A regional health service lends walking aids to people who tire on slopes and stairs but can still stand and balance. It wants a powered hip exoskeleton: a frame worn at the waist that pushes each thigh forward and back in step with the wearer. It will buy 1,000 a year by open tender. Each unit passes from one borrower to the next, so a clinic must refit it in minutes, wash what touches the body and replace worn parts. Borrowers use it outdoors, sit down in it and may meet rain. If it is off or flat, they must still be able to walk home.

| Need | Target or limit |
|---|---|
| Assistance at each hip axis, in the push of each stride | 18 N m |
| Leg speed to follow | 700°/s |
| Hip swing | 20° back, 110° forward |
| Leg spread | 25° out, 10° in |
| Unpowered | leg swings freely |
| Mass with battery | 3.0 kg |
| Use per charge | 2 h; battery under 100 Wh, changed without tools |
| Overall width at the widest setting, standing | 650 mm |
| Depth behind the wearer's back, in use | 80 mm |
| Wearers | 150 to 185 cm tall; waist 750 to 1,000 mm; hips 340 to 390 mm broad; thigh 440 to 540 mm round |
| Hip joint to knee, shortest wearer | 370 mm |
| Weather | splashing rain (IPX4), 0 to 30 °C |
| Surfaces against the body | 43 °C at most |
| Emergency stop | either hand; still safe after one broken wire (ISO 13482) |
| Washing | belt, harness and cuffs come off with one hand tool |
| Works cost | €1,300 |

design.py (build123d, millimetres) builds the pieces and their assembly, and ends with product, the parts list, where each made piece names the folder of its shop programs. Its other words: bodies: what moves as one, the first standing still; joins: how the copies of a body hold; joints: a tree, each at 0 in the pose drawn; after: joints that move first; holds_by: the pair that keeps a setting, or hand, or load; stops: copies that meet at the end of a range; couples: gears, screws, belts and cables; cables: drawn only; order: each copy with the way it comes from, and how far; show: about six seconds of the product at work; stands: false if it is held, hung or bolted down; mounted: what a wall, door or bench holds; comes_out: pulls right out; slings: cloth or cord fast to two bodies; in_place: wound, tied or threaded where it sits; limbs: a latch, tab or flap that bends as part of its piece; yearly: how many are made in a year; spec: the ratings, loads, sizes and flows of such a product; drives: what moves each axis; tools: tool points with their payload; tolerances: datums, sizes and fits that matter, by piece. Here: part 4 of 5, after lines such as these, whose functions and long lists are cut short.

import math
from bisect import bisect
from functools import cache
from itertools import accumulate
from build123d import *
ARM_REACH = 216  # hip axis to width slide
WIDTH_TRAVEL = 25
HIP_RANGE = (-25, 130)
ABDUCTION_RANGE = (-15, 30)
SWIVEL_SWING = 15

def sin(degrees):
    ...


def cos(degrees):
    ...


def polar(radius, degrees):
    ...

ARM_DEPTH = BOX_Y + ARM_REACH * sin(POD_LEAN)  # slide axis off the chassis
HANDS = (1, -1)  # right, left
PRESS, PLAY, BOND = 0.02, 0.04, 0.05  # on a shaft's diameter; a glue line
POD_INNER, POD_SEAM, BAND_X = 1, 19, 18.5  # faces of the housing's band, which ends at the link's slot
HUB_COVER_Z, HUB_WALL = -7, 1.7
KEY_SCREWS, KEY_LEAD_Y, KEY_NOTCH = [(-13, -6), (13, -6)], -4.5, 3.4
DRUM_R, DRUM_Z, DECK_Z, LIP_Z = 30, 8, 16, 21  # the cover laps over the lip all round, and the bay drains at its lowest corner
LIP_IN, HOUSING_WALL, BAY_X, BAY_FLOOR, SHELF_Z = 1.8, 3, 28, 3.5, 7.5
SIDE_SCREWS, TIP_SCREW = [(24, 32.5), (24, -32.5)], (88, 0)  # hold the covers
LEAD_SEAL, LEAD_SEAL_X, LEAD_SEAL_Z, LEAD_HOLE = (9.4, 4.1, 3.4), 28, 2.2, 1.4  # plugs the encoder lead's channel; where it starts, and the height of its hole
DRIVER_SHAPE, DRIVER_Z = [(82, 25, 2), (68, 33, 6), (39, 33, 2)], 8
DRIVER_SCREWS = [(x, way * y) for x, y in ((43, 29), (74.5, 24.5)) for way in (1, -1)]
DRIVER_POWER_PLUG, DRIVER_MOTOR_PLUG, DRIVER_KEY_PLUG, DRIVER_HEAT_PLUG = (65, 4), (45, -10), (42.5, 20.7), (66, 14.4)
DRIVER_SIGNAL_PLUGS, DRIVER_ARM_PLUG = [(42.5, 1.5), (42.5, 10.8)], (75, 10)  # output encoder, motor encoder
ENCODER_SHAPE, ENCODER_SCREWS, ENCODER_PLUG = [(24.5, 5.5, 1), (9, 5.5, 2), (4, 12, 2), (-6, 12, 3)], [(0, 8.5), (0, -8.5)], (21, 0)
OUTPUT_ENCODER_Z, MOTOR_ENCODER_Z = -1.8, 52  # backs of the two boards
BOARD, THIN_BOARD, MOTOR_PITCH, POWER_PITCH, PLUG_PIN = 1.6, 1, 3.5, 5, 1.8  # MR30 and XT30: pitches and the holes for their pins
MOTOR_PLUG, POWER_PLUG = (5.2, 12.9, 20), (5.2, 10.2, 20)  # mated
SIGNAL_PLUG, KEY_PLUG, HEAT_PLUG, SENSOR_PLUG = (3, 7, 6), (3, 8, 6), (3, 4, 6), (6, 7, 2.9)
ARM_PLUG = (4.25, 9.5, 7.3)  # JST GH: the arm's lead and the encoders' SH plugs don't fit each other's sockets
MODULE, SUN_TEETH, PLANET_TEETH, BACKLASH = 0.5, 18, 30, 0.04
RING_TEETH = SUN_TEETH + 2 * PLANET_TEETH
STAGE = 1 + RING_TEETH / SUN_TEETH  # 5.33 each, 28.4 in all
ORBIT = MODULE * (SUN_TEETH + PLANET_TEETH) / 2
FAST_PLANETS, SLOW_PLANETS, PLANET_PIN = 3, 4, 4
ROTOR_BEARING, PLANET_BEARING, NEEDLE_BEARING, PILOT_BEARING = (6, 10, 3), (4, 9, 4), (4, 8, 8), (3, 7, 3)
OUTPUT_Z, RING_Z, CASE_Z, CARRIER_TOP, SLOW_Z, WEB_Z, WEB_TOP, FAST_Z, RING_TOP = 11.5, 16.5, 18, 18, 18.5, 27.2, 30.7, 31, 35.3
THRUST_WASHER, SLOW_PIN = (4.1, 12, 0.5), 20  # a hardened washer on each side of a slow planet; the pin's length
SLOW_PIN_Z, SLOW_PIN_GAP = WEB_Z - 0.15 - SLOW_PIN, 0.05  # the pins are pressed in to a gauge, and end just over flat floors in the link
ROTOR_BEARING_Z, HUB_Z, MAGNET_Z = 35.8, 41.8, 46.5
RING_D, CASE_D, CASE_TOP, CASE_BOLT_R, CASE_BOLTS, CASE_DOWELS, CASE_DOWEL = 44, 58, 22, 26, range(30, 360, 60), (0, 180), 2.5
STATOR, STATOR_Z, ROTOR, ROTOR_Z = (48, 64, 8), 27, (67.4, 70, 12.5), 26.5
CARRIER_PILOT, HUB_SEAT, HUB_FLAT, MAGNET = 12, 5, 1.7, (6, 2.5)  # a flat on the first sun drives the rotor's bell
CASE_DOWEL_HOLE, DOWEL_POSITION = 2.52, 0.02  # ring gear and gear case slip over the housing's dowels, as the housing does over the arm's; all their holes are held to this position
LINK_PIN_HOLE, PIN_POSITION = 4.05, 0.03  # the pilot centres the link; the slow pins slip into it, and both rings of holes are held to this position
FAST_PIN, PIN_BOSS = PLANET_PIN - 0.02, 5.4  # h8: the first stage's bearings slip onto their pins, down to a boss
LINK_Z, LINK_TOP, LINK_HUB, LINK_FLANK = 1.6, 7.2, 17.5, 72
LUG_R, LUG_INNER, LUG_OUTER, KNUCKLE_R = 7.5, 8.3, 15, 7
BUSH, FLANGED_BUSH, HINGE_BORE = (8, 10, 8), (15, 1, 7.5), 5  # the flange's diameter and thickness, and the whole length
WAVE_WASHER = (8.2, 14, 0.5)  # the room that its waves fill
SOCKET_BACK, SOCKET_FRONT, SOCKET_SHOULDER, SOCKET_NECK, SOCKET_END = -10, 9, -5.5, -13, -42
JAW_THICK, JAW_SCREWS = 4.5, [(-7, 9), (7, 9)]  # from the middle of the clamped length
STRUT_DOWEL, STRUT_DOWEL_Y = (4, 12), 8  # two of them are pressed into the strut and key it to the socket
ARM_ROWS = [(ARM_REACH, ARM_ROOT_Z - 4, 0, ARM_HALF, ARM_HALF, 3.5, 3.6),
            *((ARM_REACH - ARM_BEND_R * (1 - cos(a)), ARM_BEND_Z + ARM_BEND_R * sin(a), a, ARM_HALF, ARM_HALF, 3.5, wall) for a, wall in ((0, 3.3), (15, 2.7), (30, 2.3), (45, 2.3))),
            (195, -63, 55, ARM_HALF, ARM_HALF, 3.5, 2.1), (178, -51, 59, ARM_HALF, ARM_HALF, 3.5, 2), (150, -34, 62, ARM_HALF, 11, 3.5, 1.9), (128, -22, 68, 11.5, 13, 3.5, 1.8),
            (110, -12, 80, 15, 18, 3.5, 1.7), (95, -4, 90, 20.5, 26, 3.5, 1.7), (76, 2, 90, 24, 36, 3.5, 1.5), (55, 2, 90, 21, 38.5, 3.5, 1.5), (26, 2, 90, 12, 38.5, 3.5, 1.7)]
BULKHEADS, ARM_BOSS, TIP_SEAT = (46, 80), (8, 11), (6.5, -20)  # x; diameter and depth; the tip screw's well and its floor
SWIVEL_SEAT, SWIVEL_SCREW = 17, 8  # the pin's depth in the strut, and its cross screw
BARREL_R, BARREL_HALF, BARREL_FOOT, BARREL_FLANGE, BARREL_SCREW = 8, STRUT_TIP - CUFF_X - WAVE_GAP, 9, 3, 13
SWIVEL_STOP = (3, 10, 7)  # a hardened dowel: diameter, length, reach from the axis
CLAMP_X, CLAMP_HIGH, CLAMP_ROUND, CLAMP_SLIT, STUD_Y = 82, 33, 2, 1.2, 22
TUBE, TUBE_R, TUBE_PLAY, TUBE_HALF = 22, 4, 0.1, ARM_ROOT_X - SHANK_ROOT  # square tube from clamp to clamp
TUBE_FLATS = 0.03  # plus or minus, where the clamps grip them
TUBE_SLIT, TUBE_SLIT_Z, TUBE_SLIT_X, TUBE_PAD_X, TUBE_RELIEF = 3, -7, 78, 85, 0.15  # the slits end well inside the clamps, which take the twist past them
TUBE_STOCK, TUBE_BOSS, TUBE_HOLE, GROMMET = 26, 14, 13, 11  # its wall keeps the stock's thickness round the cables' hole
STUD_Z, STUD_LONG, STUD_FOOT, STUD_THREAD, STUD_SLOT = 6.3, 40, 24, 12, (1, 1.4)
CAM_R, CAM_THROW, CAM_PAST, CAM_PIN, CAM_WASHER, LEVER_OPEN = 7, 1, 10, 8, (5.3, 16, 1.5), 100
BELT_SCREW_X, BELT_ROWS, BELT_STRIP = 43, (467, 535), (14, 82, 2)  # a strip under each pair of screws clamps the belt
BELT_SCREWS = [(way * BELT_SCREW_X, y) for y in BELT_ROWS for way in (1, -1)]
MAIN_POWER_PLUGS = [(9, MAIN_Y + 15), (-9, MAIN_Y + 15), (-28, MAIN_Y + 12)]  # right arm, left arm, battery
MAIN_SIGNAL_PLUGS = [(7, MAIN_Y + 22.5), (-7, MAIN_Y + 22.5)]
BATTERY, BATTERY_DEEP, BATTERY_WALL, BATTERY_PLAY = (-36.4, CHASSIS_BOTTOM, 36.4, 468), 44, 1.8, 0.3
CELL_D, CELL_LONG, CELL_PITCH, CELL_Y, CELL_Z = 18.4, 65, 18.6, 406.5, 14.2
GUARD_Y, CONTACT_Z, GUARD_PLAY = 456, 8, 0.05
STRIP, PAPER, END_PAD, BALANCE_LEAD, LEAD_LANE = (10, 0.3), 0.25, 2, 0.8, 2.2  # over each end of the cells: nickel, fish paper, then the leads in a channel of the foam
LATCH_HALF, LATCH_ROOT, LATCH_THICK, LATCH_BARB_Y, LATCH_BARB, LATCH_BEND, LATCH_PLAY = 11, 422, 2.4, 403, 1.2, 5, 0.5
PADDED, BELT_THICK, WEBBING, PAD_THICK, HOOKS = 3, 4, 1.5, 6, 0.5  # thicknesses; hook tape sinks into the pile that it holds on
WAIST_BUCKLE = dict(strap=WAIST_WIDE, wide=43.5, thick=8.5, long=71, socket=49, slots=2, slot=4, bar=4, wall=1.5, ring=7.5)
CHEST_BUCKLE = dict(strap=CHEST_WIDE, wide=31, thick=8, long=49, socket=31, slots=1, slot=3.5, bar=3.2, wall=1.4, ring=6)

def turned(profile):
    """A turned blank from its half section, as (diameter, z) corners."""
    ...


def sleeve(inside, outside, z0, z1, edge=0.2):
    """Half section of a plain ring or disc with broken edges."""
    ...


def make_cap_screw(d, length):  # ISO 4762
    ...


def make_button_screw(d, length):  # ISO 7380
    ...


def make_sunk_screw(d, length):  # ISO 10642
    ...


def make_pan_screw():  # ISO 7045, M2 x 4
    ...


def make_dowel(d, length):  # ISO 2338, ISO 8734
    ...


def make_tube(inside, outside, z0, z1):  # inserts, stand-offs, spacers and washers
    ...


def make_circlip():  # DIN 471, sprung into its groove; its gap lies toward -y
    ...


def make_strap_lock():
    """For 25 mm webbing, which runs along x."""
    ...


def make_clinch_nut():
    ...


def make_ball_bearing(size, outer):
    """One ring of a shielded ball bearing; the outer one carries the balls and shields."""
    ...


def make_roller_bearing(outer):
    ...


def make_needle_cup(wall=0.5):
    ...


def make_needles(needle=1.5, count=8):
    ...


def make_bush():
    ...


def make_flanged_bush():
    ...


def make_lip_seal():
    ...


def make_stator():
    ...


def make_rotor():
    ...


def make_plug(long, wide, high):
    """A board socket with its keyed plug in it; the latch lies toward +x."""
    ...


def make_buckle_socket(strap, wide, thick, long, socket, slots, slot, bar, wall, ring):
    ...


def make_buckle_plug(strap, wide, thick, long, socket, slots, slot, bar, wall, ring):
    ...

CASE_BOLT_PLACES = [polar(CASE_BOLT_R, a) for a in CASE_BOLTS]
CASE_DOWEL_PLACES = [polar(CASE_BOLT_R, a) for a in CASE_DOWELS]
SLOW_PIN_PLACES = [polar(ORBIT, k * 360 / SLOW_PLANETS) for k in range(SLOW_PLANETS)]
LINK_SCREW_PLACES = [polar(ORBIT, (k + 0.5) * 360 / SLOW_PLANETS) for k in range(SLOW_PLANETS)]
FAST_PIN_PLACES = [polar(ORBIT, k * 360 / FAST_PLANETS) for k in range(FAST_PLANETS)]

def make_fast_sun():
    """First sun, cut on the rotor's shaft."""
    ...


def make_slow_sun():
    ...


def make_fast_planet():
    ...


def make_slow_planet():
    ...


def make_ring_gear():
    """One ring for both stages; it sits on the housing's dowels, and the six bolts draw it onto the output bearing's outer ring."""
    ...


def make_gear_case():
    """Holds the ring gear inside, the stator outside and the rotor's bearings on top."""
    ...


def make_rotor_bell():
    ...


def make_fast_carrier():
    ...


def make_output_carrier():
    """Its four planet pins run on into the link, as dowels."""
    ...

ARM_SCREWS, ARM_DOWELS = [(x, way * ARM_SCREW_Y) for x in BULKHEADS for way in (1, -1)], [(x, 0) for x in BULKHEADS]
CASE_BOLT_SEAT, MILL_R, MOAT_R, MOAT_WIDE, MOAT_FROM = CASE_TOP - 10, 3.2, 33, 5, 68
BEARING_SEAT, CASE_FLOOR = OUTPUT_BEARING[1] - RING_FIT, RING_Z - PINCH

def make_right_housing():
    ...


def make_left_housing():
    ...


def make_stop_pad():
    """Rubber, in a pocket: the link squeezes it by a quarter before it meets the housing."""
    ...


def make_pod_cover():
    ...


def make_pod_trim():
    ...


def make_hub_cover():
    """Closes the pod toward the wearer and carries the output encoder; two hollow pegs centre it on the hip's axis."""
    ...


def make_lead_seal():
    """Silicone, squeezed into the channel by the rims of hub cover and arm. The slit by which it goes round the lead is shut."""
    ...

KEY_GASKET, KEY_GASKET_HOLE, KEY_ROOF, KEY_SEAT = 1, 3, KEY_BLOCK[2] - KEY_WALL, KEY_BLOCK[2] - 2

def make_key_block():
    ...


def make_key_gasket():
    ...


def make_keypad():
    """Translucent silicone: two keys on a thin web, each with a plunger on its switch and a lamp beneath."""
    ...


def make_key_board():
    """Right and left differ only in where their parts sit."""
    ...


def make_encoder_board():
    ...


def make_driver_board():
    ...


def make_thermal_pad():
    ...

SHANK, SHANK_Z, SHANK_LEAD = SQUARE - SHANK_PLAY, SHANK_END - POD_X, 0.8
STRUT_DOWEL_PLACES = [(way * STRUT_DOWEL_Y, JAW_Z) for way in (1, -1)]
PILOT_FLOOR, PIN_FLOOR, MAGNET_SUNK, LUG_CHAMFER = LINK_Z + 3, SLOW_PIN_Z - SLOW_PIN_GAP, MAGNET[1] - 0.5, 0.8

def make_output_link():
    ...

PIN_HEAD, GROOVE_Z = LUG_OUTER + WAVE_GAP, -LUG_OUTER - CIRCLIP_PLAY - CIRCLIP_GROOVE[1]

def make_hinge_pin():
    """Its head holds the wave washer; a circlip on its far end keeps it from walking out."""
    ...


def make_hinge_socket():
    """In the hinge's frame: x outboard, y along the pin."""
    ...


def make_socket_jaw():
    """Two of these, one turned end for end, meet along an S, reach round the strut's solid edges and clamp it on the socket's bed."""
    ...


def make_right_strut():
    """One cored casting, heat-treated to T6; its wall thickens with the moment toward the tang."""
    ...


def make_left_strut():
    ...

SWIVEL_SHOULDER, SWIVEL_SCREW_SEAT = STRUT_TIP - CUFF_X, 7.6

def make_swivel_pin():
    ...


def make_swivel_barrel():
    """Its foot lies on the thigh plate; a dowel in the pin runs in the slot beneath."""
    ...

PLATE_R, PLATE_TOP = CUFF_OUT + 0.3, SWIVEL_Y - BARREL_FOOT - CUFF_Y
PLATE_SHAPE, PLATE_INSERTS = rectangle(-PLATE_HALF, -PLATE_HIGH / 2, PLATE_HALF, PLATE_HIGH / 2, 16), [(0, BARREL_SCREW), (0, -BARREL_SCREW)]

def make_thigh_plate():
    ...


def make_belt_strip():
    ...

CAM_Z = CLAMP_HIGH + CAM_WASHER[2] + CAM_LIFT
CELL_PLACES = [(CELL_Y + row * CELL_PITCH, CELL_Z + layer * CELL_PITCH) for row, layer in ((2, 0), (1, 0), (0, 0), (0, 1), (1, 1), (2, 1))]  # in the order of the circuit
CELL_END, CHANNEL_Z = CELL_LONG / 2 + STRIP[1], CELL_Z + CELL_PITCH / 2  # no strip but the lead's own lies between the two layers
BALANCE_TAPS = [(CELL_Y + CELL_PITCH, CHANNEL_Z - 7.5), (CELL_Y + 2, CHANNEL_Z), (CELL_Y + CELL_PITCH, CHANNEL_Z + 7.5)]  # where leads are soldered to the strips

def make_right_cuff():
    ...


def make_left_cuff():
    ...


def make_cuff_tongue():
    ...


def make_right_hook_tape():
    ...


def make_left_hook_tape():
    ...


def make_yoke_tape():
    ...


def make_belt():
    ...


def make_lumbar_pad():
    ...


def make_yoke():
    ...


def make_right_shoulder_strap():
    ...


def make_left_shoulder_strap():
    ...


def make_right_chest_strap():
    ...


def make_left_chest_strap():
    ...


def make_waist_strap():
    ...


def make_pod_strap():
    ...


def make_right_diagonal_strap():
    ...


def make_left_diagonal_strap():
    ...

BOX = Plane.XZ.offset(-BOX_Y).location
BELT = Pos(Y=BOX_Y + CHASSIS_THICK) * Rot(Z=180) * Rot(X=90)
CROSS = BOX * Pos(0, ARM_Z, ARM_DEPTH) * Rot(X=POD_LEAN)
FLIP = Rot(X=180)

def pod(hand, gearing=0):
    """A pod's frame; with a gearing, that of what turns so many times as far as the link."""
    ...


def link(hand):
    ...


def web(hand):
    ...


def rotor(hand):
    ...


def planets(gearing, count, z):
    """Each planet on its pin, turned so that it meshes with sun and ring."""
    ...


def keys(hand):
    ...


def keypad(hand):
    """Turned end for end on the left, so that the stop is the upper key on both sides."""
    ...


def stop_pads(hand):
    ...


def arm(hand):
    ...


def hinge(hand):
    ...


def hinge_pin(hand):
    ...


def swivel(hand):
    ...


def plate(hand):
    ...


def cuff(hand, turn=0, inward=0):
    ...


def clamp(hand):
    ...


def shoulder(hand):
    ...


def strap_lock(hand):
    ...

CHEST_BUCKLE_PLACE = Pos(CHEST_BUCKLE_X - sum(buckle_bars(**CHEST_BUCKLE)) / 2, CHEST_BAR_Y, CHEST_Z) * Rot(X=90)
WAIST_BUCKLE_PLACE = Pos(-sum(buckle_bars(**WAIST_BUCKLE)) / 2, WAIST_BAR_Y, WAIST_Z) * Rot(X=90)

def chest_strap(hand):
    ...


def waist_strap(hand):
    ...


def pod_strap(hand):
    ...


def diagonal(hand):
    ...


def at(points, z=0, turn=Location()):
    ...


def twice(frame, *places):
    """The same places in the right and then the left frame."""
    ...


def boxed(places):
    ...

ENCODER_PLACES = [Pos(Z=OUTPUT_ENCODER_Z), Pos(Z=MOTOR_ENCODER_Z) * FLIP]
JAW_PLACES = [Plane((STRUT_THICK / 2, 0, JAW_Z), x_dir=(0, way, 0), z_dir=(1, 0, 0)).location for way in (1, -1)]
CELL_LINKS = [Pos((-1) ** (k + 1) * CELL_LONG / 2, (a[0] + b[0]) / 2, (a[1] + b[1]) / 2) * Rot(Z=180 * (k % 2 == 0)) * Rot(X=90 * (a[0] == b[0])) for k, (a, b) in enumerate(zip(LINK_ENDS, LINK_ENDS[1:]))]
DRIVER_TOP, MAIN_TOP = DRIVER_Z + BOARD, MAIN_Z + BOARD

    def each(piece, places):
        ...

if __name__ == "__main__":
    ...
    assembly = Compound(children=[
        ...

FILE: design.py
        *each(make_button_screw(4, 10), twice(pod, *at(ARM_SCREWS, BAY_FLOOR))),  # Arm screw
        pod(1) * make_right_housing(),  # Right housing-1
        pod(-1) * make_left_housing(),  # Left housing-1
        *each(make_stop_pad(), [place for hand in HANDS for place in stop_pads(hand)]),  # Stop pad
        *each(make_lip_seal(), twice(pod, Pos(Z=DRUM_Z))),  # Lip seal
        *each(make_roller_bearing(True), twice(pod, Pos(Z=OUTPUT_Z))),  # Output bearing outer
        *each(make_roller_bearing(False), twice(link, Pos(Z=OUTPUT_Z))),  # Output bearing inner
        *each(make_output_carrier(), twice(link)),  # Output carrier
        *each(make_dowel(PLANET_PIN, SLOW_PIN), twice(link, *at(SLOW_PIN_PLACES, SLOW_PIN_Z))),  # Slow pin
        *each(make_tube(*THRUST_WASHER[:2], 0, THRUST_WASHER[2]), twice(link, *at(SLOW_PIN_PLACES, CARRIER_TOP), *at(SLOW_PIN_PLACES, SLOW_Z + NEEDLE_BEARING[2]))),  # Thrust washer
        *each(make_needles(), twice(link, *at(SLOW_PIN_PLACES, SLOW_Z))),  # Needles
        *each(make_needle_cup(), planets(1, SLOW_PLANETS, SLOW_Z)),  # Needle cup
        *each(make_slow_planet(), planets(1, SLOW_PLANETS, SLOW_Z)),  # Slow planet
        *each(make_ball_bearing(PILOT_BEARING, True), twice(link, Pos(Z=CARRIER_TOP - PILOT_BEARING[2]))),  # Pilot bearing outer
        *each(make_ball_bearing(PILOT_BEARING, False), twice(web, Pos(Z=CARRIER_TOP - PILOT_BEARING[2]))),  # Pilot bearing inner
        *each(make_slow_sun(), twice(web)),  # Slow sun
        *each(make_fast_carrier(), twice(web)),  # Fast carrier
        *each(make_dowel(FAST_PIN, 8), twice(web, *at(FAST_PIN_PLACES, WEB_Z))),  # Fast pin
        *each(make_ball_bearing(PLANET_BEARING, False), twice(web, *at(FAST_PIN_PLACES, FAST_Z))),  # Planet bearing inner
        *each(make_ball_bearing(PLANET_BEARING, True), planets(STAGE, FAST_PLANETS, FAST_Z)),  # Planet bearing outer
        *each(make_fast_planet(), planets(STAGE, FAST_PLANETS, FAST_Z)),  # Fast planet
        *each(make_ring_gear(), twice(pod)),  # Ring gear
        *each(make_gear_case(), twice(pod)),  # Gear case
        *each(make_dowel(CASE_DOWEL, 8), twice(pod, *at(CASE_DOWEL_PLACES, RING_Z - 3))),  # Case dowel
        *each(make_cap_screw(2.5, 10), twice(pod, *at(CASE_BOLT_PLACES, CASE_BOLT_SEAT, FLIP))),  # Case screw
        *each(make_ball_bearing(ROTOR_BEARING, True), twice(pod, Pos(Z=ROTOR_BEARING_Z), Pos(Z=HUB_Z - ROTOR_BEARING[2]))),  # Rotor bearing outer
        *each(make_ball_bearing(ROTOR_BEARING, False), twice(rotor, Pos(Z=ROTOR_BEARING_Z), Pos(Z=HUB_Z - ROTOR_BEARING[2]))),  # Rotor bearing inner
        *each(make_fast_sun(), twice(rotor)),  # Fast sun
        *each(make_stator(), twice(pod, Pos(Z=STATOR_Z))),  # Stator
        *each(make_rotor(), twice(rotor, Pos(Z=ROTOR_Z))),  # Rotor
        *each(make_rotor_bell(), twice(rotor)),  # Rotor bell
        *each(turned(sleeve(0, MAGNET[0], 0, MAGNET[1])), [*twice(rotor, Pos(Z=MAGNET_Z)), *twice(link, Pos(Z=LINK_Z + MAGNET_SUNK - MAGNET[1]))]),  # Encoder magnet
        *each(make_thermal_pad(), twice(pod, Pos(Z=SHELF_Z), Pos(Z=DRIVER_Z) * FLIP)),  # Thermal pad
        *each(make_driver_board(), twice(pod, Pos(Z=DRIVER_Z))),  # Driver board
        *each(make_button_screw(2.5, 6), twice(pod, *at(DRIVER_SCREWS, DRIVER_TOP))),  # Driver screw
        *each(make_plug(*MOTOR_PLUG), twice(pod, Pos(*DRIVER_MOTOR_PLUG, DRIVER_TOP))),  # Motor plug
        *each(make_plug(*SIGNAL_PLUG), [*twice(pod, *at(DRIVER_SIGNAL_PLUGS, DRIVER_TOP)), *boxed(at(MAIN_SIGNAL_PLUGS, MAIN_TOP, Rot(Z=90)))]),  # Signal plug
        *each(make_plug(*ARM_PLUG), twice(pod, Pos(*DRIVER_ARM_PLUG, DRIVER_TOP))),  # Arm plug
        *each(make_plug(*KEY_PLUG), twice(pod, Pos(*DRIVER_KEY_PLUG, DRIVER_TOP))),  # Key plug
        *each(make_plug(*HEAT_PLUG), twice(pod, Pos(*DRIVER_HEAT_PLUG, DRIVER_TOP))),  # Thermistor plug
        *each(make_encoder_board(), twice(pod, *ENCODER_PLACES)),  # Encoder board
        *each(make_plug(*SENSOR_PLUG), twice(pod, *(place * Pos(*ENCODER_PLUG, THIN_BOARD) for place in ENCODER_PLACES))),  # Sensor plug
        *each(make_tube(2, 3, -3, 0), twice(pod, *(place * hole for place in ENCODER_PLACES for hole in at(ENCODER_SCREWS)))),  # Encoder insert
        *each(make_pan_screw(), twice(pod, *(place * hole for place in ENCODER_PLACES for hole in at(ENCODER_SCREWS, THIN_BOARD)))),  # Encoder screw
        *each(make_pod_cover(), twice(pod)),  # Pod cover
        *each(make_pod_trim(), twice(pod)),  # Pod trim
        *each(make_tube(3, 4, -4, 0), twice(pod, *at([*SIDE_SCREWS, TIP_SCREW], LIP_Z, FLIP))),  # Pod insert
        *each(make_hub_cover(), twice(pod)),  # Hub cover
        *each(make_lead_seal(), twice(pod, Plane.YZ.offset(LEAD_SEAL_X).location * Pos(Y=LEAD_SEAL_Z))),  # Lead seal
        *each(make_cap_screw(3, 30), twice(pod, *at(SIDE_SCREWS, HUB_COVER_Z + 3, FLIP))),  # Side screw
        *each(make_cap_screw(3, 45), twice(pod, Pos(*TIP_SCREW, TIP_SEAT[1]) * FLIP)),  # Tip screw
        *each(make_key_gasket(), twice(keys)),  # Key gasket
        keys(1) * Pos(Z=KEY_GASKET) * make_key_board(),  # Right key board-1
        keys(-1) * Pos(Z=KEY_GASKET) * make_key_board(),  # Left key board-1
        *each(make_keypad(), twice(keypad)),  # Keypad
        *each(make_key_block(), twice(keys)),  # Key block
        *each(make_cap_screw(2, 8), twice(keys, *at(KEY_SCREWS, KEY_SEAT))),  # Key screw
        *each(make_output_link(), twice(link)),  # Output link
        *each(make_sunk_screw(4, 16), twice(link, *at(LINK_SCREW_PLACES, LINK_Z, FLIP))),  # Link screw
        *each(make_hinge_pin(), twice(hinge_pin)),  # Hinge pin
        *each(make_circlip(), twice(hinge_pin, Pos(Z=GROOVE_Z))),  # Hinge circlip
        *each(make_hinge_socket(), twice(hinge)),  # Hinge socket
        *each(make_flanged_bush(), twice(hinge_pin, *(turn * Pos(Z=-LUG_INNER) for turn in (Location(), FLIP)))),  # Hinge bush
        *each(make_tube(*WAVE_WASHER[:2], 0, WAVE_WASHER[2]), twice(hinge_pin, Pos(Z=LUG_OUTER + 0.025))),  # Hinge washer
        *each(make_dowel(*STRUT_DOWEL), twice(hinge, *(Pos(SOCKET_BACK, *place) * Rot(Y=90) for place in STRUT_DOWEL_PLACES))),  # Strut dowel
        *each(make_socket_jaw(), twice(hinge, *JAW_PLACES)),  # Socket jaw
        *each(make_button_screw(3, 20), twice(hinge, *(place * hole for place in JAW_PLACES for hole in at(JAW_SCREWS, JAW_THICK)))),  # Jaw screw
        Rot(X=90) * make_right_strut(),  # Right strut-1
        Rot(X=90) * make_left_strut(),  # Left strut-1
        *each(make_swivel_pin(), twice(swivel)),  # Swivel pin
        *each(make_sunk_screw(3, 10), twice(swivel, Pos(0, SWIVEL_SCREW_SEAT, SWIVEL_SHOULDER + SWIVEL_SCREW) * Rot(X=-90))),  # Swivel screw
        *each(make_dowel(*SWIVEL_STOP[:2]), twice(swivel, Pos(Y=-SWIVEL_STOP[2]) * Rot(X=-90))),  # Swivel stop
        *each(make_swivel_barrel(), twice(swivel)),  # Swivel barrel

        *each(make_bush(), twice(swivel, Pos(Z=BARREL_HALF - 0.2 - BUSH[2]), Pos(Z=0.2 - BARREL_HALF))),  # Swivel bush
        *each(make_tube(*WAVE_WASHER[:2], 0, WAVE_WASHER[2]), twice(swivel, *(turn * Pos(Z=BARREL_HALF + 0.025) for turn in (Location(), FLIP)))),  # Swivel washer
        *each(make_thigh_plate(), twice(plate)),  # Thigh plate
        *each(make_tube(4, 5, -5, 0), twice(plate, *at(PLATE_INSERTS, PLATE_TOP))),  # Plate insert
        *each(make_button_screw(4, 8), twice(plate, *at(PLATE_INSERTS, PLATE_TOP + BARREL_FLANGE))),  # Plate screw
        cuff(1) * make_right_cuff(),  # Right cuff-1
        cuff(-1) * make_left_cuff(),  # Left cuff-1
        *each(make_cuff_tongue(), [cuff(hand, 180, PADDED + BOND) for hand in HANDS]),  # Cuff tongue
        cuff(1, 180, PADDED) * make_right_hook_tape(),  # Right hook tape-1
        cuff(-1, 180, PADDED) * make_left_hook_tape(),  # Left hook tape-1
        BELT * make_belt(),  # Belt-1
        *each(make_clinch_nut(), boxed(at(BELT_SCREWS))),  # Clinch nut
        *each(make_belt_strip(), [BELT * Pos(hand * BELT_SCREW_X, sum(BELT_ROWS) / 2, BELT_THICK) for hand in HANDS]),  # Belt strip
        *each(make_button_screw(4, 12), [BELT * place for place in at(BELT_SCREWS, BELT_THICK + BELT_STRIP[2])]),  # Belt screw
        *each(make_lumbar_pad(), [BELT * Pos(Z=BELT_THICK + PAD_THICK / 2) * Rot(Y=turn) * Pos(Z=-PAD_THICK / 2) for turn in (0, 180)]),  # Lumbar pad
        BELT * Pos(Z=BELT_THICK) * make_yoke(),  # Yoke-1
        BELT * Pos(Z=BELT_THICK) * make_yoke_tape(),  # Yoke tape-1
        *each(make_strap_lock(), twice(strap_lock)),  # Strap lock
        shoulder(1) * make_right_shoulder_strap(),  # Right shoulder strap-1
        shoulder(-1) * make_left_shoulder_strap(),  # Left shoulder strap-1
        chest_strap(1) * make_right_chest_strap(),  # Right chest strap-1
        chest_strap(-1) * make_left_chest_strap(),  # Left chest strap-1
        CHEST_BUCKLE_PLACE * make_buckle_socket(**CHEST_BUCKLE),  # Chest buckle socket-1
        CHEST_BUCKLE_PLACE * make_buckle_plug(**CHEST_BUCKLE),  # Chest buckle plug-1
        *each(make_waist_strap(), twice(waist_strap)),  # Waist strap
        WAIST_BUCKLE_PLACE * make_buckle_socket(**WAIST_BUCKLE),  # Waist buckle socket-1
        WAIST_BUCKLE_PLACE * make_buckle_plug(**WAIST_BUCKLE),  # Waist buckle plug-1
        diagonal(1) * make_right_diagonal_strap(),  # Right diagonal strap-1
        diagonal(-1) * make_left_diagonal_strap(),  # Left diagonal strap-1
        *each(make_pod_strap(), twice(pod_strap)),  # Pod strap
    ])

# ================================================================ product
DARK, BLACK, RED, GREY = "#47484b", "#2b2c2e", "#b5353a", "#8c8a88"
ALUMINIUM, HARD_ALUMINIUM, GEAR_STEEL, PLASTIC = "aluminium 6061-T6", "aluminium 7075-T6", "case-hardening steel 16MnCr5", "PC-ABS"
MADE = {
    (ALUMINIUM, f"{DARK} anodised"): ["Arm clamp", "Right housing", "Left housing", "Socket jaw", "Swivel barrel"],
    (ALUMINIUM, "aluminium"): ["Gear case", "Belt strip"],
    ("aluminium A356", "#4b4a50 paint"): ["Arm", "Right strut", "Left strut"],  # the arm's shank is left unpainted and gets a conversion coat
    (HARD_ALUMINIUM, f"{RED} anodised"): ["Cam lever"],
    (HARD_ALUMINIUM, f"{DARK} anodised"): ["Hinge socket", "Swivel pin"],
    (HARD_ALUMINIUM, "#77787b anodised"): ["Chassis"],
    ("titanium Ti-6Al-4V", "#77787b anodised"): ["Output link"],
    (HARD_ALUMINIUM, "aluminium"): ["Output carrier", "Rotor bell"],
    (GEAR_STEEL, "steel"): ["Fast sun", "Slow sun", "Fast planet", "Slow planet"],
    ("alloy steel 42CrMo4", "steel"): ["Ring gear", "Fast carrier"],
    ("stainless steel 303", "stainless steel"): ["Hinge pin", "Cam washer", "Cam stud"],
    ("stainless steel 17-4PH", "stainless steel"): ["Cross tube"],
    ("brass C360", "brass"): ["Cam pin"],
    (PLASTIC, "#58595b plastic"): ["Lumbar cover"],
    (PLASTIC, f"{DARK} plastic"): ["Pod cover", "Key block"],
    ("acetal (POM)", f"{DARK} plastic"): ["Hub cover"],
    (PLASTIC, f"{RED} plastic"): ["Pod trim"],
    (f"{PLASTIC} V0", f"{BLACK} plastic"): ["Battery tray", "Battery lid"],
    ("PA6", "#4b4a50 plastic"): ["Thigh plate"],
    ("PET", "black plastic"): ["Chassis liner"],
    ("rubber", "black rubber"): ["Stop pad"],
    ("silicone", "#77787b rubber"): ["Keypad", "Lead seal"],
    ("foam", "black foam"): ["Key gasket", "Battery pad", "Cell pad", "Box gasket", "Tube seal"],
    ("card", "#3f6b5c fibre"): ["Cell paper"],
    ("foam", f"{GREY} foam"): ["Lumbar pad", "Sacrum pad"],
    ("silicone", "light blue rubber"): ["Thermal pad"],
    ("FR4", "green plastic"): ["Main board", "Driver board", "Encoder board", "Right key board", "Left key board"],
    ("fabric", f"{GREY} fabric"): ["Belt", "Yoke", "Yoke tape", "Right shoulder strap", "Left shoulder strap", "Right chest strap", "Left chest strap", "Waist strap",
                                   "Right diagonal strap", "Left diagonal strap", "Pod strap", "Right cuff", "Left cuff", "Cuff tongue", "Right hook tape", "Left hook tape"],
}
STANDARD = {
    "Box insert": "INSERT M3x4", "Pod insert": "INSERT M3x4", "Plate insert": "INSERT M4x5", "Stand-off": "STANDOFF M3x6", "Clinch nut": "CLINCH M4",
    "Box screw": "ISO10642 M3x8", "Clamp screw": "ISO10642 M4x10", "Link screw": "ISO10642 M4x16", "Swivel screw": "ISO10642 M3x10",
    "Board screw": "ISO7380 M3x6", "Driver screw": "ISO7380 M2.5x6", "Arm screw": "ISO7380 M4x10", "Belt screw": "ISO7380 M4x12", "Plate screw": "ISO7380 M4x8",
    "Stop screw": "ISO10642 M4x10", "Case screw": "ISO4762 M2.5x10", "Side screw": "ISO4762 M3x30", "Tip screw": "ISO4762 M3x45", "Key screw": "ISO4762 M2x8", "Jaw screw": "ISO7380 M3x20",
    "Encoder screw": "ISO7045 M2x4", "Encoder insert": "INSERT M2x3", "Foot": "FOOT 8x3",
    "Arm dowel": "ISO2338 3x8", "Case dowel": "ISO2338 2.5x8", "Strut dowel": "ISO2338 4x12",
    "Pilot bearing outer": "BEARING 683", "Pilot bearing inner": "BEARING 683", "Planet bearing outer": "BEARING 684", "Planet bearing inner": "BEARING 684",
}
MOTOR = "frameless outer-rotor torque motor 70 x 8, stator bore 48, 21.6 V, 0.75 N m rated, 1.2 N m peak, 4400 rpm, with a 10k thermistor in its winding"
UNITS = [  # name as sold, material, finish, and the grams of each part
    (MOTOR, "laminated steel, copper and neodymium", "copper", {"Stator": 108}),
    (MOTOR, "steel ring with neodymium magnets", "nickel", {"Rotor": 40}),
    ("neodymium disc magnet 6 x 2.5, N35H, diametrically magnetised", "neodymium", "nickel", {"Encoder magnet": 0.53}),
    ("slim crossed roller bearing 30 x 41 x 5, 1.9 kN", "bearing steel", "ground steel", {"Output bearing outer": 9, "Output bearing inner": 8}),
    ("ball bearing MR106ZZ, 6 x 10 x 3", "bearing steel", "ground steel", {"Rotor bearing outer": 0.5, "Rotor bearing inner": 0.3}),
    ("needle roller bearing HK0408, bore 4, outside 8, width 8", "bearing steel", "bright steel", {"Needle cup": 0.88, "Needles": 0.72}),
    ("hardened dowel pin 4 m6 x 20, steel, ISO 8734, length held to 0.05", "hardened steel, 60 HRC", "ground steel", {"Slow pin": 1.97}),
    ("hardened and ground thrust washer 4.1 x 12 x 0.5", "bearing steel", "ground steel", {"Thrust washer": 0.39}),
    ("shaft circlip DIN 471 8 x 0.8, groove 7.6 x 0.9", "spring steel", "blackened spring steel", {"Hinge circlip": 0.235}),
    ("dowel pin 4 h8 x 8, steel", "steel", "ground steel", {"Fast pin": 0.78}),
    ("hardened dowel pin 3 m6 x 10, steel, ISO 8734", "hardened steel, 60 HRC", "ground steel", {"Swivel stop": 0.55}),
    ("wrapped composite bush 8 x 10 x 8", "mild steel strip with sintered bronze and PTFE lining", "tin-plated steel", {"Swivel bush": 1.7}),
    ("flanged composite bush 8 x 10 x 7.5, flange 15", "mild steel strip with sintered bronze and PTFE lining", "tin-plated steel", {"Hinge bush": 2.33}),
    ("light wave spring washer 8.2 x 14 x 0.2, free height 1.2, 40 N as fitted", "spring steel", "blackened steel", {"Hinge washer": 0.16, "Swivel washer": 0.16}),
    ("slim rotary lip seal 32 x 38 x 3, nbr", "rubber NBR", "black rubber", {"Lip seal": 1.2}),
    ("split rubber grommet for a 13 mm hole, 13 x 11, 3 mm panel", "rubber EPDM", "black rubber", {"Grommet": 0.6}),
    ("lithium-ion cell 18650, 3.6 V, 3.0 Ah, 20 A, in a steel can", "mild steel", "green plastic", {"Cell": 47}),
    ("pure nickel strip 10 x 0.3", "nickel", "nickel", {"Bus strip": 0.66}),
    ("battery protection board 6S 21.6 V, cuts off at 18 A, with balancer, thermistor and five-way blade socket", "FR4", "green plastic", {"Protection board": 16}),
    ("five-way battery blade plug, 20 A", "PBT", "black plastic", {"Contact block": 5}),
    ("XT30 connector, upright socket with plug, 15 A, 30 A for a minute", "PA66", "yellow plastic", {"Power plug": 1.8}),
    ("MR30 connector, three-way, upright socket with plug, 15 A, 30 A for a minute", "PA66", "yellow plastic", {"Motor plug": 2.4}),
    ("JST SH connector, five-way, upright socket with plug", "PA66", "white plastic", {"Signal plug": 0.15}),
    ("JST GH connector, five-way, upright socket with latching plug", "PA66", "white plastic", {"Arm plug": 0.35}),
    ("JST SH connector, six-way, upright socket with plug", "PA66", "white plastic", {"Key plug": 0.17}),
    ("JST SH connector, two-way, upright socket with plug", "PA66", "white plastic", {"Thermistor plug": 0.09}),
    ("JST SH connector, five-way, angled socket with plug", "PA66", "white plastic", {"Sensor plug": 0.15}),
    ("grey acetal sew-on cam lock for 25 mm webbing, low profile", "pom", "#6f6e6c plastic", {"Strap lock": 2.5}),
    ("grey acetal side-release buckle for 25 mm webbing", "pom", "#6f6e6c plastic", {"Chest buckle socket": 3.2, "Chest buckle plug": 2.8}),
    ("grey acetal side-release buckle for 38 mm webbing, with a ladder lock at each end", "pom", "#58595b plastic", {"Waist buckle socket": 7, "Waist buckle plug": 5.6}),
]
PIECES = {name: {"folder": name.lower().replace(" ", "_"), "material": material, "finish": finish} for (material, finish), names in MADE.items() for name in names}
for name, *threads in (("Cam stud", (True, 6, 1, [0, 0, 0], [0, 0, STUD_THREAD]), (True, 5, 0.8, [0, 0, STUD_LONG], [0, 0, STUD_LONG - STUD_THREAD])),
                       ("Cam pin", (False, 5, 0.8, [-CAM_PIN / 2, 0, 0], [CAM_PIN / 2, 0, 0])), ("Arm clamp", (False, 6, 1, [0, STUD_Y, 0], [0, STUD_Y, ARM_DEPTH - CLAMP_SLIT / 2]))):
    PIECES[name]["threads"] = [dict(zip(("male", "d", "pitch", "from", "to"), thread)) for thread in threads]
PIECES |= {name: {"bought": size} for name, size in STANDARD.items()}
PIECES |= {name: {"bought": sold, "material": material, "finish": finish, "grams": grams} for sold, material, finish, parts in UNITS for name, grams in parts.items()}
PIECES["Hinge circlip"]["flexible"] = True


def pin_holes(places, z, position=DOWEL_POSITION):
    return [{"at": [*place, z], "size": "H7", "position": position} for place in places]


TOLERANCES = {
    "Output carrier": {"datums": [[ORBIT - PLANET_PIN, 0, OUTPUT_Z], [(CARRIER_PILOT - PLAY) / 2, 0, OUTPUT_Z - 1]], "features": pin_holes(SLOW_PIN_PLACES, (OUTPUT_Z + CARRIER_TOP) / 2, PIN_POSITION)},
    "Output link": {"datums": [[ORBIT - PLANET_PIN, 0, OUTPUT_Z], [CARRIER_PILOT / 2, 0, OUTPUT_Z - 1]], "features": pin_holes(SLOW_PIN_PLACES, (PIN_FLOOR + OUTPUT_Z) / 2, PIN_POSITION)},
    **{name: {"datums": [[0, CASE_BOLT_R - 2, face], [0, (CASE_D - PLAY) / 2, face + 1]], "features": pin_holes(CASE_DOWEL_PLACES, face + 1)} for name, face in (("Ring gear", RING_Z), ("Gear case", CASE_Z))},
    **dict.fromkeys(("Right housing", "Left housing"), {"datums": [[0, CASE_BOLT_R - 2, CASE_FLOOR], [0, CASE_D / 2, CASE_Z]],
                                                        "features": [*pin_holes(CASE_DOWEL_PLACES, CASE_FLOOR - 2), *pin_holes(ARM_DOWELS, POD_INNER + 1)]}),
    "Arm": {"features": pin_holes([(x, POD_INNER - 2) for x in BULKHEADS], 0)},
    "Cross tube": {"features": [{"at": [x, y * TUBE / 2, z * TUBE / 2], "place": TUBE_FLATS}
                                for x, y, z in ((CLAMP_X, -1, 0), (CLAMP_X, 0, -1), *((hand * (TUBE_PAD_X + TUBE_HALF) / 2, *side) for hand in HANDS for side in ((1, 0), (0, 1))))]},
}

UP, DOWN, FRONT, REAR = [0, 0, 1], [0, 0, -1], [0, 1, 0], [0, -1, 0]
PLUGGED = {"Power plug": 1, "Motor plug": 1, "Signal plug": 2, "Arm plug": 1, "Key plug": 1, "Thermistor plug": 1}  # on each driver
CORE, SIGNAL_LEAD, PHASE_LEAD, SENSOR_LEAD, BATTERY_CORE = 2, 2.6, 1.8, 1.5, 2.4  # over the insulation
SLACK_AT, SLACK_R = (101, -8), 8.5  # in the arm's flare its cables lie in a bow, which the width slide draws straight


def numbered(name, first, last):
    return [f"{name}-{k}" for k in range(first, last + 1)]


def spot(place, *point):
    return [round(v, 3) for v in (place * Pos(*point)).position]


def heading(place, *way):
    return [round(v, 4) for v in (Location((0, 0, 0), place.orientation) * Pos(*way)).position]


def put(copies, way, travel):
    return {"put": [copies] if isinstance(copies, str) else copies, "from": way, "travel": travel}


def group(name, first, *steps):
    return {"group": name, "steps": [{"put": [first] if isinstance(first, str) else first}, *steps]}


def against(way):
    return [-v for v in way]


def way(body, place, *points):
    """Points of a cable, each with its direction, given in a frame."""
    return [[body, spot(place, *point[:3]), heading(place, *point[3:])] for point in points]


def cable(diameter, colour, through):
    return {"d": diameter, "finish": f"{colour} rubber", "through": through}

class Side:
    """Names, bodies, joints and steps of one side; the right one has the lower copy numbers."""

    def __init__(self, hand):
        self.hand, self.index, self.name = hand, HANDS.index(hand), "right" if hand > 0 else "left"
        self.out, self.inward = [hand, 0, 0], [-hand, 0, 0]
        self.rotor_magnet, self.link_magnet = f"Encoder magnet-{self.index + 1}", f"Encoder magnet-{self.index + 3}"

    def one(self, piece):
        return f"{piece}-{self.index + 1}"

    def own(self, piece):
        return f"{self.name.title()} {piece}-1"

    def all(self, piece, count):
        return numbered(piece, self.index * count + 1, (self.index + 1) * count)

    def many(self, count, *pieces):
        return [copy for piece in pieces for copy in self.all(piece, count)]

    def pairs(self, count, *pieces):
        return list(zip(*(self.all(piece, count) for piece in pieces)))

    def __getitem__(self, word):
        return f"{self.name} {word}"

    def plugs(self):
        return [copy for piece, count in PLUGGED.items() for copy in self.all(piece, count)]

    def bodies(self):
        bodies = {
            "lever": [self.one("Cam lever")],
            "arm": [self.own("housing"), self.own("key board"), *self.plugs(),
                    *self.many(1, "Arm", "Lip seal", "Output bearing outer", "Ring gear", "Gear case", "Stator", "Driver board", "Pod cover", "Pod trim", "Hub cover", "Lead seal", "Tip screw", "Key gasket", "Keypad", "Key block"),
                    *self.many(2, "Arm dowel", "Stop pad", "Case dowel", "Rotor bearing outer", "Thermal pad", "Encoder board", "Sensor plug", "Side screw", "Key screw"),
                    *self.all("Pod insert", 3), *self.many(4, "Arm screw", "Driver screw", "Encoder insert", "Encoder screw"), *self.all("Case screw", len(CASE_BOLTS))],
            "link": [self.link_magnet, *self.many(1, "Output link", "Output carrier", "Output bearing inner", "Pilot bearing outer"), *self.all("Hinge bush", 2), *self.many(SLOW_PLANETS, "Slow pin", "Needles", "Link screw"),
                     *self.all("Thrust washer", 2 * SLOW_PLANETS)],
            "carrier": [*self.many(1, "Fast carrier", "Slow sun", "Pilot bearing inner"), *self.many(FAST_PLANETS, "Fast pin", "Planet bearing inner")],
            "rotor": [self.rotor_magnet, *self.many(1, "Fast sun", "Rotor bell", "Rotor"), *self.all("Rotor bearing inner", 2)],
            "strut": [self.own("strut"), *self.many(1, "Hinge socket", "Hinge pin", "Hinge washer", "Hinge circlip", "Swivel pin", "Swivel screw", "Swivel stop"), *self.many(2, "Strut dowel", "Socket jaw", "Swivel washer"), *self.all("Jaw screw", 4)],
            "cuff": [self.own("cuff"), self.own("hook tape"), *self.many(1, "Cuff tongue", "Thigh plate", "Swivel barrel"), *self.many(2, "Swivel bush", "Plate insert", "Plate screw")],
        }
        bodies |= {f"slow planet {k + 1}": list(pair) for k, pair in enumerate(self.pairs(SLOW_PLANETS, "Slow planet", "Needle cup"))}
        bodies |= {f"fast planet {k + 1}": list(pair) for k, pair in enumerate(self.pairs(FAST_PLANETS, "Fast planet", "Planet bearing outer"))}
        return {self[name]: copies for name, copies in bodies.items()}

    def joins(self):
        one, housing = self.one, self.own("housing")
        onto = lambda kind, holder, *copies: [[copy, holder, kind] for copy in copies]
        return [
            [one("Arm clamp"), "Cross tube-1", "clamp"], *onto("press", one("Arm"), *self.all("Arm dowel", 2)),
            [one("Tube seal"), one("Arm clamp"), "glue"], *onto("press", housing, one("Lip seal"), one("Output bearing outer"), *self.all("Case dowel", 2)), *onto("glue", housing, one("Lead seal"), *self.all("Stop pad", 2)),
            *onto("press", one("Gear case"), *self.all("Rotor bearing outer", 2)), [one("Stator"), one("Gear case"), "glue"],
            *onto("press", one("Fast sun"), one("Rotor bell"), *self.all("Rotor bearing inner", 2)), *onto("glue", one("Rotor bell"), one("Rotor"), self.rotor_magnet),
            *onto("press", one("Fast carrier"), one("Slow sun"), *self.all("Fast pin", FAST_PLANETS)), [one("Pilot bearing inner"), one("Slow sun"), "press"],
            *([*pair, "glue"] for pair in self.pairs(FAST_PLANETS, "Planet bearing inner", "Fast pin")),
            *([*pair, "press"] for count, *pieces in ((FAST_PLANETS, "Planet bearing outer", "Fast planet"), (SLOW_PLANETS, "Needle cup", "Slow planet")) for pair in self.pairs(count, *pieces)),
            *onto("press", one("Output carrier"), one("Pilot bearing outer"), *self.all("Slow pin", SLOW_PLANETS)), [one("Output bearing inner"), one("Output carrier"), "glue"],
            [self.link_magnet, one("Output link"), "glue"], *onto("press", one("Output link"), *self.all("Hinge bush", 2)),
            *onto("solder", one("Driver board"), *self.plugs()), *([*pair, "solder"] for pair in self.pairs(2, "Sensor plug", "Encoder board")),
            # All threaded inserts are knurled and set hot
            *onto("press", one("Pod cover"), *self.all("Pod insert", 3), *self.all("Encoder insert", 4)[2:]), *onto("press", one("Hub cover"), *self.all("Encoder insert", 4)[:2]), [one("Pod trim"), one("Pod cover"), "glue"],
            [one("Hinge pin"), one("Hinge socket"), "press"], *onto("press", self.own("strut"), *self.all("Strut dowel", 2)), [one("Hinge circlip"), one("Hinge pin"), "snap"], *onto("press", one("Swivel barrel"), *self.all("Swivel bush", 2)),
            [one("Swivel pin"), self.own("strut"), "glue"], [one("Swivel stop"), one("Swivel pin"), "press"], *onto("press", one("Thigh plate"), *self.all("Plate insert", 2)),
            *onto("sew", self.own("cuff"), one("Thigh plate"), one("Cuff tongue"), self.own("hook tape")),  # the tongue on one end, the hook tape on the other
            *onto("sew", self.own("shoulder strap"), "Yoke-1", self.own("chest strap")), *onto("sew", "Belt-1", one("Waist strap"), one("Pod strap"), self.own("diagonal strap"), one("Strap lock"), one("Lumbar pad")),
            [self.own("shoulder strap"), one("Strap lock"), "clamp"],  # drawn at its longest; up to 200 of it pull through
            [one("Waist strap"), f"Waist buckle {self.buckle()}-1", "clamp"],  # a ladder lock grips the webbing, which lies round its end bar only
            [self.own("chest strap"), f"Chest buckle {self.buckle()}-1", "clamp" if self.hand > 0 else "sew"],
        ]

    def buckle(self):
        return "plug" if self.hand > 0 else "socket"

    def joints(self):
        hand, hip = self.hand, spot(pod(self.hand), 0, 0, 0)

        def joint(name, on, moves, place, axis=(1, 0, 0), kind="hinge", **more):
            return {"name": self[name], "type": kind, "on": on and self[on] or "frame", "moves": self[moves], "at": place, "axis": list(axis), **more}

        return [
            joint("lever", None, "lever", spot(clamp(hand), 0, STUD_Y, CAM_Z), (-1, 0, 0), range=[0, LEVER_OPEN], holds_by=[self.one("Cam washer"), self.one("Cam lever")]),
            joint("width", None, "arm", spot(clamp(hand), 0, 0, ARM_DEPTH), self.out, "slide", range=[0, WIDTH_TRAVEL], after={self["lever"]: LEVER_OPEN}, holds_by=["Cross tube-1", self.one("Arm")]),
            joint("hip", "arm", "link", hip, range=list(HIP_RANGE)),
            # Abduction and swivel are free and follow the thigh: their washers only damp them, and off the wearer they swing under their weight
            joint("abduction", "link", "strut", spot(hinge(hand), 0, 0, 0), (0, -hand, 0), range=list(ABDUCTION_RANGE), holds_by=[self.one("Hinge washer"), self.one("Output link")]),
            joint("swivel", "strut", "cuff", spot(swivel(hand), 0, 0, 0), range=[-SWIVEL_SWING, SWIVEL_SWING], holds_by=[self.all("Swivel washer", 2)[0], self.one("Swivel barrel")]),
            joint("carrier", "arm", "carrier", hip), joint("rotor", "arm", "rotor", hip),
            *(joint(f"slow planet {k + 1}", "link", f"slow planet {k + 1}", spot(link(hand), *pin, SLOW_Z)) for k, pin in enumerate(SLOW_PIN_PLACES)),
            *(joint(f"fast planet {k + 1}", "carrier", f"fast planet {k + 1}", spot(web(hand), *pin, FAST_Z)) for k, pin in enumerate(FAST_PIN_PLACES)),
        ]

    def stops(self):
        one = self.one
        return [*({"joint": self[joint], "at": value, "between": [one(a), one(b)]} for joint, value, a, b in (
            ("lever", 0, "Cam lever", "Arm clamp"), ("lever", LEVER_OPEN, "Cam lever", "Cam washer"), *(("width", end, "Arm", "Stop screw") for end in (0, WIDTH_TRAVEL)),
            *(("abduction", end, "Hinge socket", "Output link") for end in ABDUCTION_RANGE), *(("swivel", way * SWIVEL_SWING, "Swivel barrel", "Swivel stop") for way in (1, -1)))),
            *({"joint": self["hip"], "at": end, "between": [one("Output link"), pad]} for end, pad in zip(HIP_RANGE, self.all("Stop pad", 2)))]

    def couples(self):
        spin, ring = -RING_TEETH / PLANET_TEETH, self.one("Ring gear")
        slow, fast = self.all("Slow planet", SLOW_PLANETS), self.all("Fast planet", FAST_PLANETS)
        mesh = lambda follows, drive, ratio, *between: {"follows": self[follows], "drive": self[drive], "ratio": ratio, "between": list(between), "planet": True}
        return [mesh("carrier", "hip", STAGE, self.one("Slow sun"), slow[0]), mesh("rotor", "carrier", STAGE, self.one("Fast sun"), fast[0]),
                *(mesh(f"slow planet {k + 1}", "hip", spin, planet, self.one("Slow sun") if k else ring) for k, planet in enumerate(slow)),
                *(mesh(f"fast planet {k + 1}", "carrier", spin, planet, self.one("Fast sun") if k else ring) for k, planet in enumerate(fast))]

    def arm_cable(self, plug, lane, bow_z, pod_end):
        """From a plug on the main board, in a service loop to the sealed grommet, through cross tube and arm, and in a bow that gives the width its slack into the pod."""
        hand, (x, y, z), (across, up) = self.hand, plug, lane
        level = 43 + up + across
        loop = way("frame", BOX, (x, y, z, 0, 0, 1), (hand * 24, 486, level, hand, 0, 0.1), (hand * 33, 495, level, 0, 1, 0), (hand * 24, 504, level, -hand, 0, 0), (hand * (9 + up), 499 + across, level - 5, -hand * 0.9, -0.3, -0.6))
        tube = way("frame", CROSS, *((hand * (2.7 + up), across, z, 0, 0, -1) for z in (TUBE_STOCK / 2 + 1, 8.5)), (hand * 13, across, up, hand, 0, 0))
        inside = [(ARM_REACH + across, SHANK_Z, -hand * up, 0, 1, 0), *((u + across * cos(turn), v + across * sin(turn), -hand * up, -sin(turn), cos(turn), 0) for u, v, turn, *_ in ARM_ROWS[1:9])]
        bow = [(SLACK_AT[0] + SLACK_R * cos(turn), SLACK_AT[1] + SLACK_R * sin(turn), bow_z, sin(turn), -cos(turn), 0) for turn in (-110, -140, -170)]
        return [*loop, *tube, *way(self["arm"], arm(hand), *inside), *way(self["arm"], pod(hand), *bow, *pod_end)]

    def cables(self):
        hand, body = self.hand, self["arm"]
        in_pod = lambda *points: way(body, pod(hand), *points)
        onto = lambda at, high, shift=0: (at[0], at[1] + shift, DRIVER_TOP + high, 0, 0, -1)
        from_stator = lambda turn: [(*polar(r, turn), 24.3, *polar(1, turn), 0) for r in (31, 39)]
        (power_x, power_y), lead, lying = MAIN_POWER_PLUGS[self.index], ENCODER_PLUG[0] + SENSOR_PLUG[0] / 2, THIN_BOARD + SENSOR_PLUG[2] / 2
        (low, high), trunk = (onto(at, SIGNAL_PLUG[2]) for at in DRIVER_SIGNAL_PLUGS), onto(DRIVER_ARM_PLUG, ARM_PLUG[2])
        cores = [self.arm_cable((power_x + hand * k * POWER_PITCH / 2, power_y, MAIN_TOP + POWER_PLUG[2]), (k * 1.1, 1.3), k - 11.5,
                                [(95.3 + 1.2 * k, 3, 0.5 * k - 10.5, 0.2, 1, 0.5), (96.5, 9 + 1.3 * k, 3, 0, 0, 1), (95.5, 8.5 + 1.3 * k, 18, -0.2, 0, 1), (86, 7.5 + 1.3 * k, 29, -1, 0, 0.6),
                                 (71.5, 5 + 2 * k, 36.3, -1, -0.1, 0), onto(DRIVER_POWER_PLUG, POWER_PLUG[2], k * POWER_PITCH / 2)]) for k in (1, -1)]
        signals = self.arm_cable((*MAIN_SIGNAL_PLUGS[self.index], MAIN_TOP + SIGNAL_PLUG[2]), (0, -1.3), -15,
                                 [(94, 4, -14, 0, 1, 0.5), (91.5, 11, 3, 0, 0, 1), (91.5, 11, 16.3, 0, 0, 1), (83.2, 10.5, 25.1, -1, 0, 0), trunk])
        phases = [in_pod(*from_stator(turn), (*polar(45, turn), 30.5, 0, 0, 1), (42 + 1.5 * k, 2.5 * k - 19, 39.2 + 1.1 * k, 0.5, 1, 0), onto(DRIVER_MOTOR_PLUG, MOTOR_PLUG[2], k * MOTOR_PITCH)) for k, turn in ((-1, -42), (0, -37), (1, -32))]
        key_start = way(body, keys(hand), (0, KEY_LEAD_Y, KEY_GASKET, 0, 0, -1), (0, KEY_LEAD_Y, -HOUSING_WALL - 1, 0, 0, -1))
        key_way = [(53, -22, 18, 0.2, 1, 0), (55, 10, 19, 0, 1, 0.1), (48, 20, 23, -1, 0.2, 0)] if hand > 0 else [(44.7, 28.4, 20, -0.3, -1, 0.4)]
        sensors = [in_pod((lead, 0, OUTPUT_ENCODER_Z + lying, 1, 0, 0), *((x, 0, LEAD_SEAL_Z, 1, 0, 0) for x in (LEAD_SEAL_X + 0.5, LEAD_SEAL_X + LEAD_SEAL[2] - 0.5)),
                          (36, -0.5, 7.5, -0.1, -0.1, 1), (33.5, -2, 16.5, 0, 0, 1), (37.8, -0.2, 21.6, 1, 0.4, 0), low),
                   in_pod((lead, 0, MOTOR_ENCODER_Z - lying, 1, 0, 0), (37.5, 0, MOTOR_ENCODER_Z - lying, 1, 0, 0), (48, 8, 43, 0.6, 1, -0.4), (64, 17, 35, 1, 0.3, -0.4), (72, 24, 29, 0, 1, -0.4),
                          (62, 30, 28, -1, 0, 0), (48, 15, 27, -0.6, -0.7, -0.1), high),  # its loop lets the cover lie beside the housing
                   [*key_start, *in_pod(*key_way, onto(DRIVER_KEY_PLUG, KEY_PLUG[2]))]]
        winding = in_pod(*from_stator(22), (60, 15, 23, 1, 0, -0.1), onto(DRIVER_HEAT_PLUG, HEAT_PLUG[2]))
        return [*(cable(CORE, colour, run) for colour, run in zip(("red", "black"), cores)), cable(SIGNAL_LEAD, "grey", signals),
                *(cable(PHASE_LEAD, colour, run) for colour, run in zip(("red", "yellow", "blue"), phases)), *(cable(SENSOR_LEAD, "grey", run) for run in sensors), cable(1, "white", winding)]

    def drive_steps(self):
        """Gear stages and motor, each built aside."""
        one, out, inward = self.one, self.out, self.inward
        return [
            group(self["output"], one("Output carrier"), put(self.all("Slow pin", SLOW_PLANETS), out, 25), put(self.many(1, "Pilot bearing outer", "Pilot bearing inner"), out, 15)),
            *(group(self[f"slow planet {k + 1}"], planet, put(rest, out, 12)) for k, (planet, *rest) in enumerate(self.pairs(SLOW_PLANETS, "Slow planet", "Needle cup", "Needles"))),
            *(group(self[f"fast planet {k + 1}"], planet, put(rest, out, 8)) for k, (planet, *rest) in enumerate(self.pairs(FAST_PLANETS, "Fast planet", "Planet bearing outer", "Planet bearing inner"))),
            group(self["first stage"], one("Fast carrier"), put(one("Slow sun"), inward, 10), put(self.all("Fast pin", FAST_PLANETS), out, 12), *(put(f"@{self.name} fast planet {k + 1}", out, 10) for k in range(FAST_PLANETS))),
            group(self["rotor"], one("Rotor bell"), put(one("Rotor"), inward, 15), put(self.rotor_magnet, out, 6)),
            group(self["motor"], one("Gear case"), *(put(list(rings), inward, 30) for rings in self.pairs(2, "Rotor bearing outer", "Rotor bearing inner")[::-1]), put(one("Fast sun"), inward, 35),
                  put(one("Stator"), out, 28), put(f"@{self.name} rotor", out, 28)),
        ]

    def pod_steps(self):
        one, out, inward, hand = self.one, self.out, self.inward, self.hand
        front, washers = heading(keys(hand), 0, 0, 1), self.all("Thrust washer", 2 * SLOW_PLANETS)
        (low_board, high_board), (low_plug, high_plug), screws, inserts = self.all("Encoder board", 2), self.all("Sensor plug", 2), self.all("Encoder screw", 4), self.all("Encoder insert", 4)
        return [
            group(self["arm"], one("Arm"), put(self.all("Arm dowel", 2), out, 10)),
            group(self["hinge pin"], one("Hinge pin"), put(one("Hinge washer"), FRONT, 35)),
            group(self["link"], one("Output link"), put(self.link_magnet, inward, 6),
                  *({"put": [bush], "path": [[0, side * FLANGED_BUSH[2], 0], [0, 0, -25]]} for bush, side in zip(self.all("Hinge bush", 2), (-1, 1))),
                  put(one("Hinge socket"), DOWN, 25), put(f"@{self.name} hinge pin", REAR, 38), put(one("Hinge circlip"), FRONT, 6)),
            group(self["driver"], one("Driver board"), put(self.plugs(), out, 10)),
            group(self["motor encoder"], high_board, put(high_plug, inward, 6)), group(self["output encoder"], low_board, put(low_plug, out, 6)),
            group(self["cover"], one("Pod cover"), put(one("Pod trim"), out, 40), put([*self.all("Pod insert", 3), *inserts[2:]], inward, 40), put(f"@{self.name} motor encoder", inward, 40), put(screws[2:], inward, 40)),
            group(self["hub cover"], one("Hub cover"), put(inserts[:2], out, 10), put(f"@{self.name} output encoder", out, 10), put(screws[:2], out, 12)),
            group(self["keys"], one("Key block"), *(put(copy, against(front), 14) for copy in (one("Keypad"), self.own("key board"), one("Key gasket")))),
            group(self["pod"], self.own("housing"), put(one("Lip seal"), out, 18), put(self.many(1, "Output bearing outer", "Output bearing inner"), out, 15), put(f"@{self.name} output", out, 20),
                  put(self.all("Case dowel", 2), out, 12), put(one("Ring gear"), out, 15), put(washers[:SLOW_PLANETS], out, 20),
                  *(put(f"@{self.name} slow planet {k + 1}", out, 20) for k in range(SLOW_PLANETS)), put(washers[SLOW_PLANETS:], out, 12), put(f"@{self.name} first stage", out, 22),
                  put(f"@{self.name} motor", out, 25), put(self.all("Case screw", len(CASE_BOLTS)), inward, 26), put([*self.all("Stop pad", 2), one("Lead seal")], inward, 10),
                  put(f"@{self.name} link", inward, 25), put(self.all("Link screw", SLOW_PLANETS), inward, 20), put(f"@{self.name} arm", inward, 15), put(self.all("Arm screw", 4), out, 32),
                  put(self.all("Thermal pad", 2), out, 20), put(f"@{self.name} driver", out, 45), put(self.all("Driver screw", 4), out, 25),
                  put(f"@{self.name} keys", front, 30), put(self.all("Key screw", 2), front, 14), put(f"@{self.name} hub cover", inward, 20),
                  put(f"@{self.name} cover", out, 35), put(self.all("Side screw", 2), inward, 36), put(one("Tip screw"), inward, 52)),
        ]

    def leg_steps(self):
        one, out, inward = self.one, self.out, self.inward
        collars, washers = (self.all(piece, 2) for piece in ("Swivel bush", "Swivel washer"))
        return [
            group(self["swivel"], one("Swivel barrel"), put(collars[0], out, 12), put(collars[1], inward, 12), put(washers[1], inward, 6), put(one("Swivel pin"), inward, 56),
                  put(one("Swivel stop"), REAR, 16), put(washers[0], out, 22)),
            group(self["plate"], one("Thigh plate"), put(self.all("Plate insert", 2), FRONT, 10)),
            group(self["cuff"], self.own("cuff"), put(self.own("hook tape"), FRONT, 30), put(one("Cuff tongue"), FRONT, 30), put(f"@{self.name} plate", FRONT, 20)),
            group(self["leg"], self.own("strut"), put(self.all("Strut dowel", 2), inward, 15), put(f"@{self.name} swivel", inward, 22), put(one("Swivel screw"), FRONT, 15), put(f"@{self.name} cuff", REAR, 20), put(self.all("Plate screw", 2), FRONT, 18)),
            group(self["lever"], one("Cam lever"), put(one("Cam pin"), out, 25)),
        ]


SIDES = [Side(hand) for hand in HANDS]
CELLS, CELL_STRIPS = numbered("Cell", 1, len(CELL_PLACES)), numbered("Bus strip", 1, len(CELL_LINKS))
CELL_PAPERS, CELL_PADS = numbered("Cell paper", 1, 2), numbered("Cell pad", 1, 2)
MAIN_PLUGS = [*numbered("Power plug", 3, 5), *numbered("Signal plug", 5, 6)]
BUCKLES = [f"{place} buckle {half}-1" for place in ("Chest", "Waist") for half in ("socket", "plug")]


def both(what):
    return [item for side in SIDES for item in what(side)]


def balance_lead(strip):
    """From its tap on a strip, through the paper and along the foam's channel to the protection board."""
    hand, level = math.copysign(1, strip.position.X), round((strip.position.Z - CHANNEL_Z) / (CELL_PITCH / 2))
    (y, z), lane, on_strip = BALANCE_TAPS[level + 1], CHANNEL_Z + level * LEAD_LANE, CELL_END + BALANCE_LEAD / 2
    on_paper = hand * (on_strip + PAPER + BOND)
    return cable(BALANCE_LEAD, "white", way("battery", BOX, (hand * on_strip, y, z, 0.15 * hand, 1 - abs(level), -level), (on_paper, y + 4.5, lane, 0, 1, 0),
                                            (on_paper, GUARD_Y - 3, lane, 0, 1, 0), (hand * (on_strip - STRIP[1]), GUARD_Y + BOARD / 2, lane, 0, 1, 0)))


def stride(lead):
    """One step of the walk: that hand's leg swings forward while the other pushes off."""
    return {"move": {side[joint]: ahead if side.hand == lead else behind for side in SIDES for joint, ahead, behind in (("hip", 38, -16), ("abduction", 5, 3), ("swivel", 6, -6))}, "seconds": 0.8}


product = {
    "name": "Powered hip exoskeleton",
    "yearly": 1000,
    "pieces": PIECES,
    "bodies": {"frame": ["Chassis-1"], "battery": ["Battery tray-1", "Battery lid-1", "Protection board-1", *CELLS, *CELL_STRIPS, *CELL_PAPERS, *CELL_PADS], **SIDES[0].bodies(), **SIDES[1].bodies()},
    "joins": [
        *both(Side.joins),
        *([copy, "Chassis-1", "press"] for copy in (*numbered("Stand-off", 1, 4), *numbered("Clinch nut", 1, 4))), *([copy, "Main board-1", "solder"] for copy in MAIN_PLUGS),
        *([copy, "Lumbar cover-1", "press"] for copy in numbered("Box insert", 1, 4)), *([copy, "Lumbar cover-1", "glue"] for copy in numbered("Foot", 1, 2)),
        *([copy, "Chassis-1", "glue"] for copy in ("Chassis liner-1", "Box gasket-1", "Sacrum pad-1", *numbered("Battery pad", 1, 2))), ["Battery lid-1", "Battery tray-1", "weld"],
        ["Yoke tape-1", "Belt-1", "sew"],  # its hooks hold anywhere on the yoke's pile: the yoke is drawn at its highest, and comes down by 150
        *([cell, "Battery lid-1" if z == CELL_Z else "Battery tray-1", "glue"] for cell, (_, z) in zip(CELLS, CELL_PLACES)),  # bedded in silicone
        ["Protection board-1", "Battery tray-1", "glue"],  # the same silicone seals the socket in its notch
        *([paper, strip, "glue"] for paper, strip in zip(CELL_PAPERS, CELL_STRIPS[1:])), *([*pair, "glue"] for pair in zip(CELL_PADS, CELL_PAPERS)),
        *([strip, cell, "weld"] for k, cell in enumerate(CELLS) for strip in CELL_STRIPS[k:k + 2]), *([strip, "Protection board-1", "solder"] for strip in (CELL_STRIPS[0], CELL_STRIPS[-1])),
    ],
    "joints": [
        *both(Side.joints),
        {"name": "battery", "type": "slide", "on": "frame", "moves": "battery", "at": spot(BOX, 0, BATTERY[3], BATTERY_DEEP / 2), "axis": DOWN, "range": [0, 80], "comes_out": True,
         "after": {"battery latch": LATCH_BEND}, "holds_by": ["Battery pad-1", "Battery lid-1"]},  # the latch holds it in; the pads only brake it
    ],
